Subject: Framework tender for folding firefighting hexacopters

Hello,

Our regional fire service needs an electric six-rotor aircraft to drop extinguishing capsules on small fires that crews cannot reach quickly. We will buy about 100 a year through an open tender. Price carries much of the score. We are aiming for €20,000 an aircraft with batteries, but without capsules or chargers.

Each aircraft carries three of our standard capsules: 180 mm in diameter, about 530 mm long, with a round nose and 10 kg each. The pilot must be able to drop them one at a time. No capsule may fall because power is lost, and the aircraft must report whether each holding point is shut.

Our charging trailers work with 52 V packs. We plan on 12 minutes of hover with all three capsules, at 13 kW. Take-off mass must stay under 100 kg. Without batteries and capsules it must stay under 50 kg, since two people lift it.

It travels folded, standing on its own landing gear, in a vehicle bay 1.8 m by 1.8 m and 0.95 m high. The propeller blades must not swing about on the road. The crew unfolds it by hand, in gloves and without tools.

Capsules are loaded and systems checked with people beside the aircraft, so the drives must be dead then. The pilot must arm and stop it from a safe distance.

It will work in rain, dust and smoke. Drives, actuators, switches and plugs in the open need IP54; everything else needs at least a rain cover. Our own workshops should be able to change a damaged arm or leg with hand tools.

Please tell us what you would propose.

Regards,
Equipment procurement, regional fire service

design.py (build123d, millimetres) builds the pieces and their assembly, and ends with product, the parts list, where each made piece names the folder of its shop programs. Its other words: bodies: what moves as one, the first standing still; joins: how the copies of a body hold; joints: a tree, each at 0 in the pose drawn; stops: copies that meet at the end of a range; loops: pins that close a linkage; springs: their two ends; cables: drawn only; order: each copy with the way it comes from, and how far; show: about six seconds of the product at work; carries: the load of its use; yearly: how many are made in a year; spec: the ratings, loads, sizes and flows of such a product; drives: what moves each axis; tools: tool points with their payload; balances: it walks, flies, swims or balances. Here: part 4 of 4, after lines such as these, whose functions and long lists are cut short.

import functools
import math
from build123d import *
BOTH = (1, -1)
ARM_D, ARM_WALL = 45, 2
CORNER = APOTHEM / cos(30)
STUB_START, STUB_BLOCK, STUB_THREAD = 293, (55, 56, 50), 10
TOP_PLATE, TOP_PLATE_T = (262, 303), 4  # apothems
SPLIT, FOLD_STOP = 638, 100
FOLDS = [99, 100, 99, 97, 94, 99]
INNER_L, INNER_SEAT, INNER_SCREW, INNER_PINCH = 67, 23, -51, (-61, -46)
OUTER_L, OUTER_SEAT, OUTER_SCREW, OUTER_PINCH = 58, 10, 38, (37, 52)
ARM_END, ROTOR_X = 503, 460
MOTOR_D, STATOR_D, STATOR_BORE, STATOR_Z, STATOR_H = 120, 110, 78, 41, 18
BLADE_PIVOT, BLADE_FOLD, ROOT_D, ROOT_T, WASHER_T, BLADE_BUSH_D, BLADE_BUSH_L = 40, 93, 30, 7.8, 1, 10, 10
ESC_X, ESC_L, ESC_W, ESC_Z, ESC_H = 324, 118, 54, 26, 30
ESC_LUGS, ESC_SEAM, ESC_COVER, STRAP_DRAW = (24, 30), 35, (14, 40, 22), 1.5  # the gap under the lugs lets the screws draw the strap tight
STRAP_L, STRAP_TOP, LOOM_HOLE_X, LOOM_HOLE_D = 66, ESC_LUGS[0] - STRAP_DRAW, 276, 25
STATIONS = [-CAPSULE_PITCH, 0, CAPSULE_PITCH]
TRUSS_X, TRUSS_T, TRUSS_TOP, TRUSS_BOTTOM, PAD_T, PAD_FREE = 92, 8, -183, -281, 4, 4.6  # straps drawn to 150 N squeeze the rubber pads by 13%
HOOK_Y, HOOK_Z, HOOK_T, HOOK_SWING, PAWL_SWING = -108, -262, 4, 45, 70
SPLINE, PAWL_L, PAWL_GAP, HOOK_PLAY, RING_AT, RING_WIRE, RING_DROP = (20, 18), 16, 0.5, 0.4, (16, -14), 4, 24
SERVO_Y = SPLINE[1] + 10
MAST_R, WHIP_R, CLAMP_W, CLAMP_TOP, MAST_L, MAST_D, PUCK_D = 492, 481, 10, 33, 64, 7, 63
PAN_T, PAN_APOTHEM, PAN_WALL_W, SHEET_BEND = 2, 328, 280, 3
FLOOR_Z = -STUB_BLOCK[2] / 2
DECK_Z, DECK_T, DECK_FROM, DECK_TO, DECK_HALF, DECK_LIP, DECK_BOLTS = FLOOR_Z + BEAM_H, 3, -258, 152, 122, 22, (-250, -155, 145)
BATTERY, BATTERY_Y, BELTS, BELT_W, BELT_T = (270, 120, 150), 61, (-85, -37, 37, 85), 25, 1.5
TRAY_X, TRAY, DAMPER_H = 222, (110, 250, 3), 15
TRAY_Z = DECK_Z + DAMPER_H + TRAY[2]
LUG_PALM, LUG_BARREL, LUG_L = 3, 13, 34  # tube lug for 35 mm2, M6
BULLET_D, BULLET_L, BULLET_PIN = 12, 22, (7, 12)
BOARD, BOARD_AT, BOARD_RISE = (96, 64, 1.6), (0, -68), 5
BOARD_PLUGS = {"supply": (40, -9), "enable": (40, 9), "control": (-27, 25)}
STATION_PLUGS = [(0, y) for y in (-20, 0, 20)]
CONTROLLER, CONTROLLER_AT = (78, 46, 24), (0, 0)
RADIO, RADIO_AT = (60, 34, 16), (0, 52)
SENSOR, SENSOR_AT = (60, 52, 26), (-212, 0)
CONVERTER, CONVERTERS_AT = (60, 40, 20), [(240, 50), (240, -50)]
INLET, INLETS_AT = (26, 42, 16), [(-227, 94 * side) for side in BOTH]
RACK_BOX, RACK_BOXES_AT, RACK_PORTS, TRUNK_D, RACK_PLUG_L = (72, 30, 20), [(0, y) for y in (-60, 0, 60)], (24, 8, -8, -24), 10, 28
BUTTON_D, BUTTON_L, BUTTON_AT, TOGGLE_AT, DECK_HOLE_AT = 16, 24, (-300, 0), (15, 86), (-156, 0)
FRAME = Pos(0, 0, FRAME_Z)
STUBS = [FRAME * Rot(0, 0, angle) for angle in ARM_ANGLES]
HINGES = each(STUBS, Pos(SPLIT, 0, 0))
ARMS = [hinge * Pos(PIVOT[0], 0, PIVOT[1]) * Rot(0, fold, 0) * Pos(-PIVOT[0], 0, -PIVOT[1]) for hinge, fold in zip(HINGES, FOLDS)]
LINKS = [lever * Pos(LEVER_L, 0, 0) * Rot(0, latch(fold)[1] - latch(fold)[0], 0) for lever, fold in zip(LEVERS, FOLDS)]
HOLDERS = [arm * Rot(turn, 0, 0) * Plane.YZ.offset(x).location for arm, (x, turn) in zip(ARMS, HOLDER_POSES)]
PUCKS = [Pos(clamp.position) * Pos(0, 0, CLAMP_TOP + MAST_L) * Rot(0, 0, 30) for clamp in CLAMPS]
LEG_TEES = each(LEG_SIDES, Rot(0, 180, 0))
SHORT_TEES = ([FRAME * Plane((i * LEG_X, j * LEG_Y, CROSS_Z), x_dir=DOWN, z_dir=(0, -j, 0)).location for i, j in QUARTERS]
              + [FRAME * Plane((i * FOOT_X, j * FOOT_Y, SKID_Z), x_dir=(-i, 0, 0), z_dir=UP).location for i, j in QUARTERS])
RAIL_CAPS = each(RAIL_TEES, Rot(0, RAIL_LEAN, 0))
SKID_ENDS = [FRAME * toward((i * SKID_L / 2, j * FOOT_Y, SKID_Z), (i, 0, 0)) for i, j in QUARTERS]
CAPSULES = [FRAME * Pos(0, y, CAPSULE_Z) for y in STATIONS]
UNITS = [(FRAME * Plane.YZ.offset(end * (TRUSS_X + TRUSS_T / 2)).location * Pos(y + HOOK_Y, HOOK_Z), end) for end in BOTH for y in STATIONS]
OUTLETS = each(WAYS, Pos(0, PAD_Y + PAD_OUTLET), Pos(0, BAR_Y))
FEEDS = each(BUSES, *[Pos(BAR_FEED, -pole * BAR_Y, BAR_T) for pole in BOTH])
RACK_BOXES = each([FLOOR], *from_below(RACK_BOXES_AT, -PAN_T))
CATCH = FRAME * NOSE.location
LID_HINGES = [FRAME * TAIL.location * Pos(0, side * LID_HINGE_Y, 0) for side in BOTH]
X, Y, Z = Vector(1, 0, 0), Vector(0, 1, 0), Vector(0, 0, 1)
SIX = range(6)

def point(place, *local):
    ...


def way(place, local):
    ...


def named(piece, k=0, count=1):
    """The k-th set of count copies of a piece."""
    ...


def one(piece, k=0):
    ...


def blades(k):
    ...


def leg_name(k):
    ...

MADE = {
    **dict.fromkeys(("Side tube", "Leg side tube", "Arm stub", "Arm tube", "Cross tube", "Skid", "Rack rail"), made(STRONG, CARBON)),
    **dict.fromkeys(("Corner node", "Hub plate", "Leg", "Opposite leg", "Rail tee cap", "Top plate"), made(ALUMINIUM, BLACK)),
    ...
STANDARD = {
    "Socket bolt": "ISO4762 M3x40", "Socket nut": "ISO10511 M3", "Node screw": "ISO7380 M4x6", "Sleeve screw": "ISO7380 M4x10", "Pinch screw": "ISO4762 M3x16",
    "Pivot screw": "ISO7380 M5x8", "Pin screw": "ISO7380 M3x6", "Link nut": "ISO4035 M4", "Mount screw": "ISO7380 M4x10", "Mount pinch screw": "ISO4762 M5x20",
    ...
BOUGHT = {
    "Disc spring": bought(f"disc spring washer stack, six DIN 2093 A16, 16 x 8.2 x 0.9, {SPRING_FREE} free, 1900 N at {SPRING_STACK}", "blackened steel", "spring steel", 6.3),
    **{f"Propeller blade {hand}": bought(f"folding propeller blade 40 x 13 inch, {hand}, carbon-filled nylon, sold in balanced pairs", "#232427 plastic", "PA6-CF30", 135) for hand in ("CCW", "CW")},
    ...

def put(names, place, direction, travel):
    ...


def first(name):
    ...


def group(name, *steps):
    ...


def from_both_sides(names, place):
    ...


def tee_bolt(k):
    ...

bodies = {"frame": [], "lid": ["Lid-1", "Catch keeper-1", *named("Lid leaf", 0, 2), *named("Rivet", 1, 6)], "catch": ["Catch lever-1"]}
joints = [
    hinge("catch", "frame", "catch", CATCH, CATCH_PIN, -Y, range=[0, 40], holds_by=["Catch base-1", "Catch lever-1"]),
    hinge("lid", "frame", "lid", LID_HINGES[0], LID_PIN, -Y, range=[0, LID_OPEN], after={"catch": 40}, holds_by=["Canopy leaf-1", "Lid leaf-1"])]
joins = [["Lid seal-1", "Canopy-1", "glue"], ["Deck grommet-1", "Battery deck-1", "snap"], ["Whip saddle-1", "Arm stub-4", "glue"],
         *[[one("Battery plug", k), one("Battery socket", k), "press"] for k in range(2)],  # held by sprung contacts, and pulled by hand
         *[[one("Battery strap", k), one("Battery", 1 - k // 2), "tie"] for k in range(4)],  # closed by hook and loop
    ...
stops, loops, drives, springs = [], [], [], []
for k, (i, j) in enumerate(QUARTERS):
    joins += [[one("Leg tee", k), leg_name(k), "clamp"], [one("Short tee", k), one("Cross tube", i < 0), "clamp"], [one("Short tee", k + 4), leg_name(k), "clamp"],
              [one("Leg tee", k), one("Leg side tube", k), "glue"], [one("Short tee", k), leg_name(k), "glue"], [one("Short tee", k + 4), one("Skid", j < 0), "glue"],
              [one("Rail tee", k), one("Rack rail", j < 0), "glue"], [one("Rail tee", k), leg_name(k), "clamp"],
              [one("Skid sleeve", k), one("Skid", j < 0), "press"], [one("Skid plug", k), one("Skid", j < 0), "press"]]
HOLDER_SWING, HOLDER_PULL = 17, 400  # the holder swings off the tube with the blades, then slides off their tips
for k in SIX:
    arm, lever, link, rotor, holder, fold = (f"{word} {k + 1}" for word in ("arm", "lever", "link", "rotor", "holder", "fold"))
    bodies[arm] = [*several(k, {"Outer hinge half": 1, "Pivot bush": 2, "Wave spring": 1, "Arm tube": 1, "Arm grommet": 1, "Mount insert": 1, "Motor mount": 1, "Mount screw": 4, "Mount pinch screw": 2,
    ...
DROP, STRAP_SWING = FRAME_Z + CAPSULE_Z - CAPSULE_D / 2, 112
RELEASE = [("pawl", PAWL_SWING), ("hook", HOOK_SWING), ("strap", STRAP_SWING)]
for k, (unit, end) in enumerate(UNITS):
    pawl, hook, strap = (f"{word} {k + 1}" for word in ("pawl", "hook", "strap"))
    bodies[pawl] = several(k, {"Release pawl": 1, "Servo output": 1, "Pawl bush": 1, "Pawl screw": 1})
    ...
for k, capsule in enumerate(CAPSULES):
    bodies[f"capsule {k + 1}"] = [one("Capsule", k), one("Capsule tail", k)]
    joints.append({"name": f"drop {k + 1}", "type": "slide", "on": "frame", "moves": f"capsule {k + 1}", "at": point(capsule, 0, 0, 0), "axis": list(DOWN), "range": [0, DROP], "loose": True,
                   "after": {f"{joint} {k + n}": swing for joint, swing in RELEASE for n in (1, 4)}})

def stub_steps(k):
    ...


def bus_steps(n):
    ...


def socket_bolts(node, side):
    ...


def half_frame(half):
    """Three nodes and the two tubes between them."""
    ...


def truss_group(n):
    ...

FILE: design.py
def leg_pair(left, right, cross):
    def leg(k):
        return [first(leg_name(k)), put(one("Short tee", k), FRAME, Z, 120), *tee_bolt(k + 4),
                put(one("Short tee", k + 4), FRAME, -Z, 40), *tee_bolt(k + 24), put(named("Tee pinch screw", k + 8, 2), SHORT_TEES[k + 4], Y, 20),
                put(one("Rail tee", k), RAIL_CAPS[k], Z, 20), put(one("Rail tee cap", k), RAIL_CAPS[k], -Z, 20), put(named("Cap screw", k, 4), RAIL_CAPS[k], -Z, 20)]

    return [*leg(left), put(one("Cross tube", cross), FRAME, -Y, 40), group(f"leg {right + 1}", *leg(right)), put(f"@leg {right + 1}", FRAME, -Y, 40),
            *[step for k in (left, right) for step in (*tee_bolt(k + 20), put(named("Tee pinch screw", k + 4, 2), SHORT_TEES[k], Y, 20))]]


def arm_steps(k):
    arm, inner = ARMS[k], HINGES[k]
    bearings = [[one("Bearing outer ring", 2 * k + n), one("Bearing inner ring", 2 * k + n)] for n in range(2)]
    return [
        put(one("Inner hinge half", k), inner, X, 55), put(named("Pinch screw", k, 2), inner, Y, 20), *from_both_sides(named("Sleeve screw", k, 2), inner),
        group(f"outer arm {k + 1}", first(one("Arm tube", k)), put(one("Tube insert", k + 6), arm, -X, 50), put(one("Mount insert", k), arm, X, 80), put(one("Arm grommet", k), arm, Z, 15),
              put(one("Outer hinge half", k), arm, -X, 55), *from_both_sides(named("Pivot bush", k, 2), arm),
              put(named("Pinch screw", k + 6, 2), arm, Y, 20), *from_both_sides(named("Sleeve screw", k + 6, 2), arm),
              put(one("Controller strap", k), arm, -Z, 55), put(one("Motor controller", k), arm, Z, 20), put(named("Strap screw", k, 4), arm, Z, 45),
              put(one("Motor mount", k), arm, X, 100), put(named("Mount pinch screw", k, 2), arm, Y, 25), *from_both_sides(named("Mount screw", k, 4), arm),
              put(one("Navigation lamp", k), arm, X, 25), *from_both_sides(named("Lamp screw", k, 2), arm),
              group(f"motor {k + 1}", first(one("Motor base", k)), put(bearings[0], arm, -Z, 15), put([one("Bearing spacer", k), one("Wave spring", k)], arm, Z, 25),
                    put(bearings[1], arm, Z, 15), put(one("Motor stator", k), arm, Z, 30),
                    group(f"bell {k + 1}", first(one("Motor bell", k)), put(one("Motor shaft", k), arm, Z, 45), put(one("Motor rotor", k), arm, -Z, 35)),
                    put(f"@bell {k + 1}", arm, Z, 35), put(one("Shaft washer", k), arm, -Z, 10), put(one("Shaft screw", k), arm, -Z, 20)),
              put(f"@motor {k + 1}", arm, Z, 15), put(named("Motor screw", k, 4), arm, -Z, 15)),
        put(f"@outer arm {k + 1}", inner, X, 40), put(one("Pivot pin", k), inner, -Y, 55), put(one("Disc spring", k), inner, Y, 15), *from_both_sides(named("Pivot screw", k, 2), inner),
        put(one("Eye pin", k), inner, -Y, 20),
        group(f"latch {k + 1}", first(one("Latch lever", k)), put(one("Knee pin", k), inner, -Y, 20),
              group(f"rod {k + 1}", first(one("Latch link", k)), put(one("Link nut", k), LINKS[k], -X, 15)), put(f"@rod {k + 1}", LINKS[k], X, 20)),
        put(f"@latch {k + 1}", LINKS[k], -X, 25), put(one("Lever pin", k), inner, -Y, 30), *from_both_sides(named("Pin screw", k, 2), inner)]


def propeller_steps(k):
    arm = ARMS[k]
    return [put(one("Propeller hub", k), arm, Z, 10), put(named("Blade friction ring", k, 2), arm, Z, 15), put(named("Blade bush", k, 2), arm, Z, 15),
            put(named("Friction washer", 2 * k, 2), arm, Z, 15), *[put(blade, arm, Z, 20) for blade in blades(k)],
            put(named("Friction washer", 2 * k + 1, 2), arm, Z, 10), put(one("Hub plate", k), arm, Z, 10), put(named("Hub screw", k, 4) + named("Blade bolt", k, 2), arm, Z, 35),
            put(one("Blade holder", k), HOLDERS[k], X, 130)]  # its window first goes over the blades' tips


order = [
    *half_frame(0), put(named("Side tube", 0, 2), FRAME, -Y, 55), *socket_bolts(0, 1), *socket_bolts(2, 0),
    group("right half", *half_frame(1)), put("@right half", FRAME, -Y, 55), *socket_bolts(3, 1), *socket_bolts(5, 0),
    *[step for k in SIX for step in stub_steps(k)],
    put(named("Mast clamp", 0, 2), FRAME, Z, 30), put(named("Mast clamp cap", 0, 2), FRAME, -Z, 30), put(named("Mast clamp screw", 0, 4), FRAME, Z, 30),
    group("aerial base", first("Whip saddle-1"), put("Aerial jack-1", FRAME, Z, 30), put("Aerial nut-1", FRAME, -Z, 12)), put("@aerial base", FRAME, -Z, 15),
    group("pan", first("Belly pan-1"), put([*named("Rack connector", 0, 3), "Arming button-1"], FRAME, -Z, 30), put(named("Unit screw", 3, 6), FRAME, -Z, 25), put("Button nut-1", FRAME, Z, 30),
          put(["Avionics converter-1", "Servo converter-1"], FRAME, Z, 25), put(named("Unit screw", 0, 4), FRAME, Z, 30), *bus_steps(0), *bus_steps(1),
          put(named("Deck beam", 0, 2), FRAME, Z, 55), put(named("Beam screw", 0, 8), FRAME, -Z, 12)),
    put("@pan", FRAME, -Z, 140), put(named("Pan screw", 0, 24), FRAME, -Z, 15),
    # the frame's epoxy is injected and cures once the top plate has drawn all six stubs level
    put("Top plate-1", FRAME, Z, 20), put(named("Top plate screw", 0, 24) + named("Hanger screw", 0, 4), FRAME, Z, 15),
    put("Battery deck-1", FRAME, Z, 20), put("Deck grommet-1", FRAME, Z, 10), put(named("Beam screw", 0, 14)[8:], FRAME, Z, 30),
    put(["Power module-1", *named("Battery socket", 0, 2), *named("Tray damper", 0, 4)], FRAME, Z, 30), put(named("Unit screw", 0, 10)[4:], FRAME, Z, 35),
    group("tray", first("Electronics tray-1"), put(["Flight controller-1", "Radio-1", *named("Board spacer", 0, 4)], FRAME, Z, 10), put(named("Unit screw", 0, 14)[10:], FRAME, Z, 30),
          put("Release enable switch-1", FRAME, -Z, 20), put("Toggle nut-1", FRAME, Z, 20), put("Release board-1", FRAME, Z, 25), put(named("Board screw", 0, 4), FRAME, Z, 15)),
    put("@tray", FRAME, Z, 30), put(named("Unit screw", 0, 18)[14:], FRAME, Z, 10),
    group("landing gear", *leg_pair(0, 3, 0), put(named("Rack rail", 0, 2), FRAME, -X, 40),
          truss_group(0), put("@truss 1", FRAME, -X, 340), truss_group(1), put("@truss 2", FRAME, -X, 120), put(named("Truss screw", 0, 4), FRAME, Z, 20),
          group("rear legs", *leg_pair(1, 2, 1)), put("@rear legs", FRAME, -X, 40), *[step for k in range(4) for step in tee_bolt(k + 12)],
          put(named("Skid", 0, 2), FRAME, X, 950), *[step for k in range(4) for step in tee_bolt(k + 8)],
          *[put(one(piece, k), SKID_ENDS[k], Z, 200) for piece in ("Skid sleeve", "Skid plug") for k in range(4)]),
    put("@landing gear", FRAME, -Z, 80), *[step for k in range(4) for step in (*tee_bolt(k + 16), put(named("Tee pinch screw", k, 2), LEG_TEES[k], Y, 20))],
    put(named("Rack plug", 0, 12), FRAME, -Z, 15),
    *[step for k in SIX for step in arm_steps(k)],
    put(named("Arm plug", 0, 12), FRAME, Z, 20),  # each loom has come through its stub with its plugs on
    put(named("Battery", 0, 2), FRAME, Z, 40), {"put": named("Battery strap", 0, 4), "in_place": "threaded"}, put(named("Battery plug", 0, 2), FRAME, Z, 15),
    group("canopy", first("Canopy-1"), put(named("Canopy foot", 0, 6), FRAME, -Z, 40), put(named("Foot insert", 0, 6), FRAME, -Z, 12), put("Lid seal-1", FRAME, Z, 10),
          put("Lid-1", FRAME, Z, 10), put("Catch keeper-1", CATCH, Z, 10), put(named("Rivet", 5, 2), CATCH, Z, 10),
          *[put([one("Canopy leaf", k), one("Lid leaf", k)], LID_HINGES[k], Z, 10) for k in range(2)], put(named("Rivet", 0, 10)[2:], LID_HINGES[0], Z, 10),
          put(["Catch base-1", "Catch lever-1"], CATCH, Z, 15), put(named("Rivet", 0, 2), CATCH, -Z, 10)),
    put("@canopy", FRAME, Z, 120), *[put(one("Foot screw", k), FRAME, -Z, 30) for k in SIX],
    put(named("Mast", 0, 2), FRAME, Z, 12), put(named("GNSS puck", 0, 2), FRAME, Z, 12), put("Whip antenna-1", FRAME, -Z, 12),
    *[step for k in SIX for step in propeller_steps(k)],
    *[{"put": [one("Capsule strap", k)], "in_place": "threaded"} for k in SIX], put(named("Anchor washer", 0, 6), FRAME, -Y, 10), put(named("Anchor screw", 0, 6), FRAME, -Y, 15),
    *[put([one("Capsule", k), one("Capsule tail", k)], FRAME, -Z, 170) for k in range(3)],  # loaded with the straps open, which are then hooked and drawn tight
]


def lead(d, finish, *legs):
    """A cable. Each leg is a body, a place on it, and points (x, y, z, direction) there."""
    return {"d": d, "finish": f"{finish} plastic", "through": [[body, point(place, x, y, z), way(place, heading)] for body, place, *points in legs for x, y, z, heading in points]}


def inside(d, finish, *points):
    return lead(d, finish, ("frame", FRAME, *points))


def arm_cables(k):
    arm, side, row = f"arm {k + 1}", 1 if k < 3 else -1, min(k, 5 - k)

    def through_arm(y):
        return [("frame", STUBS[k], (STUB_START - 6, y, 0, X), (SPLIT - INNER_SEAT, y, 0, X)),
                (arm, ARMS[k], (OUTER_SEAT, y, 0, X), (LOOM_HOLE_X - 26, y, -6, X), (LOOM_HOLE_X, y, ARM_D / 2 - 3, Z), (LOOM_HOLE_X, y, ESC_Z, Z))]

    def slack(outlet):
        """The bow over the plug gives the 50 mm that a folding arm draws."""
        heading = Vector([(1, 0), (-0.5, side), (-1, 0.7 * side)][row]).normalized()
        return "frame", outlet, (0, 0, 2 * BULLET_L, Z), (*(heading * (22 if row == 1 else 45) + Z * (2 * BULLET_L + 40)), heading)

    to_stub = [[(180, side * 140, 75, (-0.3, side * 0.2, -1)), (210, side * 134, 8, (1, 0, -0.4))], [(160, side * 170, 80, (-1, side, -0.5)), (30, side * 245, 20, (-1, side, -0.6))],
               [(150, side * 135, 105, -X), (-60, side * 135, 105, -X), (-205, side * 137, 10, (-1, 0, -0.4))]][row]
    port = TRAY_X + 20 - 20 * row, side * 14, TRAY_Z + CONTROLLER[2]
    return [*[lead(6, colour, slack(OUTLETS[2 * k + n]), *through_arm(5.5 * pole)) for n, (pole, colour) in enumerate(zip(BOTH, ("#4a1018", "black")))],
            lead(4, "black", ("frame", FRAME, (*port, Z), (port[0] - 5, side * 65, 105, Y * side), *to_stub), *through_arm(0)),
            lead(18, "#4b4d55", ("frame", HINGES[k], (-INNER_L, 0, 0, X), (-INNER_SEAT, 0, 0, X)), (arm, ARMS[k], (OUTER_SEAT, 0, 0, X), (OUTER_L, 0, 0, X))),  # braided sleeve over these three
            *[lead(6, "black", (arm, ARMS[k], (ESC_X + ESC_L / 2 + ESC_COVER[0], y, STATOR_Z - 6.2, X), (ROTOR_X - STATOR_D / 2 + 6, y, STATOR_Z - 5.6, X))) for y in (-6.5, 0, 6.5)],
            lead(2.5, "black", (arm, ARMS[k], (LOOM_HOLE_X + 7, 0, ESC_Z, -Z), (LOOM_HOLE_X + 7, 0, 18, -Z), (LOOM_HOLE_X + 25, 0, 0, X), (ARM_END - 16, 0, 0, X)))]


def rack_cables(k):
    unit, end = UNITS[k]
    y, x = STATIONS[k % 3] + HOOK_Y, end * (TRUSS_X + 30)
    servo_plug, switch_plug = (("frame", RACK_BOXES[k % 3], (end * port, 0, RACK_BOX[2] + RACK_PLUG_L, -Z)) for port in RACK_PORTS[:2])
    return [lead(3, "black", ("frame", unit, (SPLINE[0], SERVO_Y - 12, end * 45, Z * end), (SPLINE[0], SERVO_Y + 6, end * 62, Y)),
                 ("frame", FRAME, (x + end * 15, y + 28, TRUSS_TOP + 10, Z)), servo_plug),
            lead(2, "red", ("frame", unit, (-8, 22, end * 5.8, Z * end), (-8, 30, end * 22, (0, 0.3, end)), (-2, 36, end * 42, (1, 0, end)), (20, 42, end * 54, X)),
                 ("frame", FRAME, (x + end * 15, y + 48, TRUSS_TOP + 10, Z)), switch_plug),
            lead(1.5, "red", ("frame", unit, (42.3, 23.7, end * 3, X), (47, 31, end * 3.5, Y), (38, 41, end * 3.5, -X), (2, 40, end * 3.5, -X), (-7.7, 27.8, end * 3, -Y)))]  # from the pawl's switch to the hook's


def puck_cable(n, k, side):
    """Down the mast, along the stub, under the node, in at the pan's open corner, and up past the top plate."""
    return lead(3, "black", ("frame", PUCKS[n], (-PUCK_D / 2 - 1, 0, 7, (-1, 0, -1)), (-PUCK_D / 2 - 2, 0, -9, (0.6, 0, -1)), (-9, 0, -38, (0.2, 0, -1))),
                ("frame", STUBS[k], (MAST_R - 11, -side * 26, 2, -Z), (MAST_R - 35, -side * 17, -20, -X), (CORNER + 12, -side * 23, -22.5, -X), (CORNER - 45, -side * 27, -22.5, -X),
                 (CORNER - 72, -side * 33, -16, -X)),
                ("frame", FRAME, (309, side * 139, 5, Z), (309, side * 137, 30, Z), (TRAY_X + 32, side * 45, 92, Y * -side), (TRAY_X + 32, side * 16, TRAY_Z + CONTROLLER[2], -Z)))


def feeder(n, side, pole):
    """From the power module over the deck's lip to a lug; the front one goes to the nearer bar."""
    near = side * pole > 0
    x = SENSOR_AT[0] + (23 if near else 10)
    over = (x + 14, side * 120, 58, (0.7, side, 0)) if near else (x, side * 135, 56, Y * side)
    return lead(11, "red" if pole > 0 else "black", ("frame", FRAME, (x, side * SENSOR[1] / 2, DECK_TOP + 18, Y * side), over),
                ("frame", FEEDS[n], (-LUG_L - 8, 0, LUG_BARREL / 2, X), (-LUG_L, 0, LUG_BARREL / 2, X)))


def under_deck(y):
    """From the power module's front through the deck's grommet."""
    return (SENSOR_AT[0] + SENSOR[0] / 2, y, DECK_TOP + 18, X), (DECK_HOLE_AT[0], y, DECK_Z, -Z)


# Rails: 52 V, 255 A in hover and 720 A at full thrust, from two packs by 35 mm2 cores through their sockets and the power module's contactor and fuse
#   to lugs on the two buses. The module's two fused outputs, ahead of the contactor, feed the avionics converter (12 V 5 A and 5 V 3 A)
#   and the servo converter (7.4 V 10 A), so the aircraft is checked and loaded with its drives dead.
# Each motor: its controller, fed by two 8 AWG cores from a 100 A fuse and a pair of bullet outlets, and a CAN lead that plugs into the flight controller; three 8 AWG phase leads.
# Each lamp: the 12 V output of its arm's controller. The flight controller, and from it each GNSS puck: the avionics converter's 5 V pair.
# The radio: that converter's 12 V pair, and a data lead from the flight controller; its stop lead takes the 12 V on to the arming circuit. The whip: the radio.
# Each servo, and each hook's switch in series with its pawl's: the release board (3.3 V logic), through its own M8 plug and its station's box and fuse. One station works at a time, with 6 A at most.
#   The release enable switch breaks the servos' 7.4 V.
# The contactor closes when the arming button is in (12 V, two poles side by side) and the pilot, standing clear, then arms by radio.
#   The stop is on the pilot's handset: the radio opens the contactor by a lead of its own, which cuts all six drives. So does the button, let out.
# There are no brakes or encoders.
DECK_TOP, BOARD_TOP, RISER_X, GAP_X = DECK_Z + DECK_T, TRAY_Z + BOARD_RISE + BOARD[2], TOP_PLATE[1] + 8, DECK_TO + 7.5
POLES = list(zip(BOTH, ("red", "black")))
ON_BOARD = {name: (TRAY_X + BOARD_AT[0] + x, BOARD_AT[1] + y) for name, (x, y) in (*BOARD_PLUGS.items(), *enumerate(STATION_PLUGS))}
cables = [
    *[cable for k in SIX for cable in arm_cables(k) + rack_cables(k)],
    *[inside(11, colour, (-BATTERY[0] / 2, side * BATTERY_Y + 6.5 * pole, 125, -X), (x, y + 6.5 * pole, DECK_TOP + INLET[2] + 20, -Z))
      for side, (x, y) in zip(BOTH, INLETS_AT) for pole, colour in POLES],
    *[inside(11, colour, (x + 6.5 * pole, y - side * INLET[1] / 2, DECK_TOP + 8, Y * -side), (x + 6.5 * pole, side * SENSOR[1] / 2, DECK_TOP + 8, Y * -side))
      for side, (x, y) in zip(BOTH, INLETS_AT) for pole, colour in POLES],
    *[feeder(n, side, pole) for n, (side, pole) in enumerate((side, pole) for side in BOTH for pole in BOTH)],
    *[inside(3, colour, *under_deck(side * 18 + 2.5 * pole), (-120, side * 30 + 2.5 * pole, FLOOR_Z + 3, X), (150, side * 30 + 2.5 * pole, FLOOR_Z + 3, X),
             (x - CONVERTER[0] / 2, y + 10 * pole, FLOOR_Z + 12, X)) for side, (x, y) in zip(BOTH, CONVERTERS_AT) for pole, colour in POLES],
    *[inside(2.5, colour, (x + CONVERTER[0] / 2, y + 10 * pole, FLOOR_Z + 12, X), (RISER_X, y - 28 + 2.5 * pole, 18, Z), (RISER_X, y - 28 + 2.5 * pole, 40, Z),
             (285, end[1] + 2 * pole, 88, -X), (end[0], end[1] + 2 * pole, end[2], -Z))
      for (x, y), end in zip(CONVERTERS_AT, ((TRAY_X + 34, 0, TRAY_Z + CONTROLLER[2]), (*ON_BOARD["supply"], BOARD_TOP))) for pole, colour in POLES],
    *[inside(2.5, colour, (x + CONVERTER[0] / 2, y + 15.5 + 1.5 * pole, FLOOR_Z + 12, X), (RISER_X, y + 32 + 2.5 * pole, 18, Z), (RISER_X, y + 32 + 2.5 * pole, 40, Z),
             (275, RADIO_AT[1] + 2 * pole, 88, -X), (TRAY_X + 22, RADIO_AT[1] + 2 * pole, TRAY_Z + RADIO[2], -Z)) for x, y in CONVERTERS_AT[:1] for pole, colour in POLES],  # the radio's 12 V
    inside(4, "grey", (TRAY_X, CONTROLLER[1] / 2, TRAY_Z + 8, Y), (TRAY_X, RADIO_AT[1] - RADIO[1] / 2, TRAY_Z + 8, Y)),
    inside(3, "grey", (ON_BOARD["control"][0], -CONTROLLER[1] / 2, TRAY_Z + 20, -Y), (*ON_BOARD["control"], BOARD_TOP, -Z)),
    *[inside(6, "black", (x, y, FLOOR_Z + 6, Z), (x + 28, y - 8, 5, (1, -0.4, 0)), (GAP_X - 25, ON_BOARD[n][1], 0, X), (GAP_X, ON_BOARD[n][1], DECK_Z, Z), (GAP_X, ON_BOARD[n][1], 60, Z),
             (190, ON_BOARD[n][1], 92, X), (*ON_BOARD[n], BOARD_TOP, -Z)) for n, (x, y) in enumerate(RACK_BOXES_AT)],
    *[inside(2.5, "red", (TRAY_X + TOGGLE_AT[0] + 3 * pole, TOGGLE_AT[1], TRAY_Z - 18, -Z), (275, 40 + 4 * pole, 6, (1, -1, 0)), (RISER_X, -20 + 3 * pole, 20, Z), (RISER_X, -22 + 3 * pole, 40, Z),
             (285, ON_BOARD["enable"][1] + 2 * pole, 80, -X), (ON_BOARD["enable"][0], ON_BOARD["enable"][1] + 2 * pole, BOARD_TOP, -Z)) for pole in BOTH],
    *[inside(2, "grey", *under_deck(3 * pole), (-180, 3 * pole, 12, -X), (-280, 3 * pole, 16, -X), (BUTTON_AT[0], 3 * pole, FLOOR_Z - PAN_T + BUTTON_L, -Z)) for pole in BOTH],
    *[inside(3, "grey", *under_deck(side * 9), (-120, side * 20, FLOOR_Z + 3, X), (120, side * 20, FLOOR_Z + 3, X), (GAP_X, y, DECK_Z, Z),
             (GAP_X, y, DECK_Z + DAMPER_H, Z), (TRAY_X - size[0] / 2, y, TRAY_Z + 12, X))
      for side, y, size in ((-1, -12, CONTROLLER), (1, RADIO_AT[1] - 10, RADIO))],  # the current sensor's lead, and the radio's stop lead
    puck_cable(0, 0, 1), puck_cable(1, 5, -1),
    lead(2, "black", ("frame", STUBS[3], (WHIP_R, 0, ARM_WALL + 1 - ARM_D / 2, Z), (WHIP_R - 12, 0, -9, -X), (STUB_START - 10, 0, -9, -X)),
         ("frame", FRAME, (-222, -140, 20, Z), (-175, -110, 155, (0.3, 1, 0.4)), (-170, 110, 155, (0, 1, -0.3)), (-100, 165, 115, X), (150, 160, 115, (1, -0.5, 0)),
          (TRAY_X - 18, RADIO_AT[1], TRAY_Z + RADIO[2], -Z))),
]


def spin(turns):
    return {f"rotor {k + 1}": 360 * turns * (1 if k % 2 else -1) - HOLDER_SWING for k in SIX}


def release(station, stage):
    """The pawls turn, the hooks open, the straps fall, the capsule drops."""
    stages = [*[{f"{joint} {station + n}": swing for n in (0, 3)} for joint, swing in RELEASE], {f"drop {station}": DROP}]
    return stages[stage] if 0 <= stage < len(stages) else {}


product = {
    "name": "Folding firefighting hexacopter",
    "yearly": 100,
    "pieces": {**{name: {"folder": name.lower().replace(" ", "_"), **piece} for name, piece in MADE.items()},
               **{name: {"bought": standard, **({"finish": "stainless steel"} if standard.startswith("ISO") else {})} for name, standard in STANDARD.items()}, **BOUGHT},
    "bodies": bodies, "joins": joins, "joints": joints, "stops": stops, "loops": loops, "springs": springs, "drives": drives, "cables": cables, "order": order,
    "balances": True,
    "tools": [{"on": "Rack truss-1", "at": point(CAPSULES[1], 0, 0, 0), "payload_kg": 30}],
    "carries": [{"on": named("Release hook", 0, 6), "newtons": 300}],
    "show": [
        {"move": {**{f"holder {k + 1}.turn": HOLDER_SWING for k in SIX}, **spin(0)}, "seconds": 0.3},
        {"move": {f"holder {k + 1}.slide": HOLDER_PULL for k in SIX}, "seconds": 0.7},
        {"move": {**{f"fold {k + 1}": FOLDS[k] for k in SIX}, **{f"blade {k + 1}{n}": BLADE_FOLD for k in SIX for n in "ab"}}, "seconds": 2},
        {"move": spin(1), "seconds": 0.8, "steady": True},
        *[{"move": {**spin(1.4 + 0.4 * n), **release(3, n), **release(2, n - 2), **release(1, n - 4)}, "seconds": 0.3, "steady": True} for n in range(8)],
    ],
    "spec": {"grams": 88000,
             "volts": 52, "watts": 13000, "run_hours": 0.2,  # in hover, loaded
             "ip": 54},  # of drives, servos, switches and plugs in the open; the canopy is a rain cover, vented from below
}
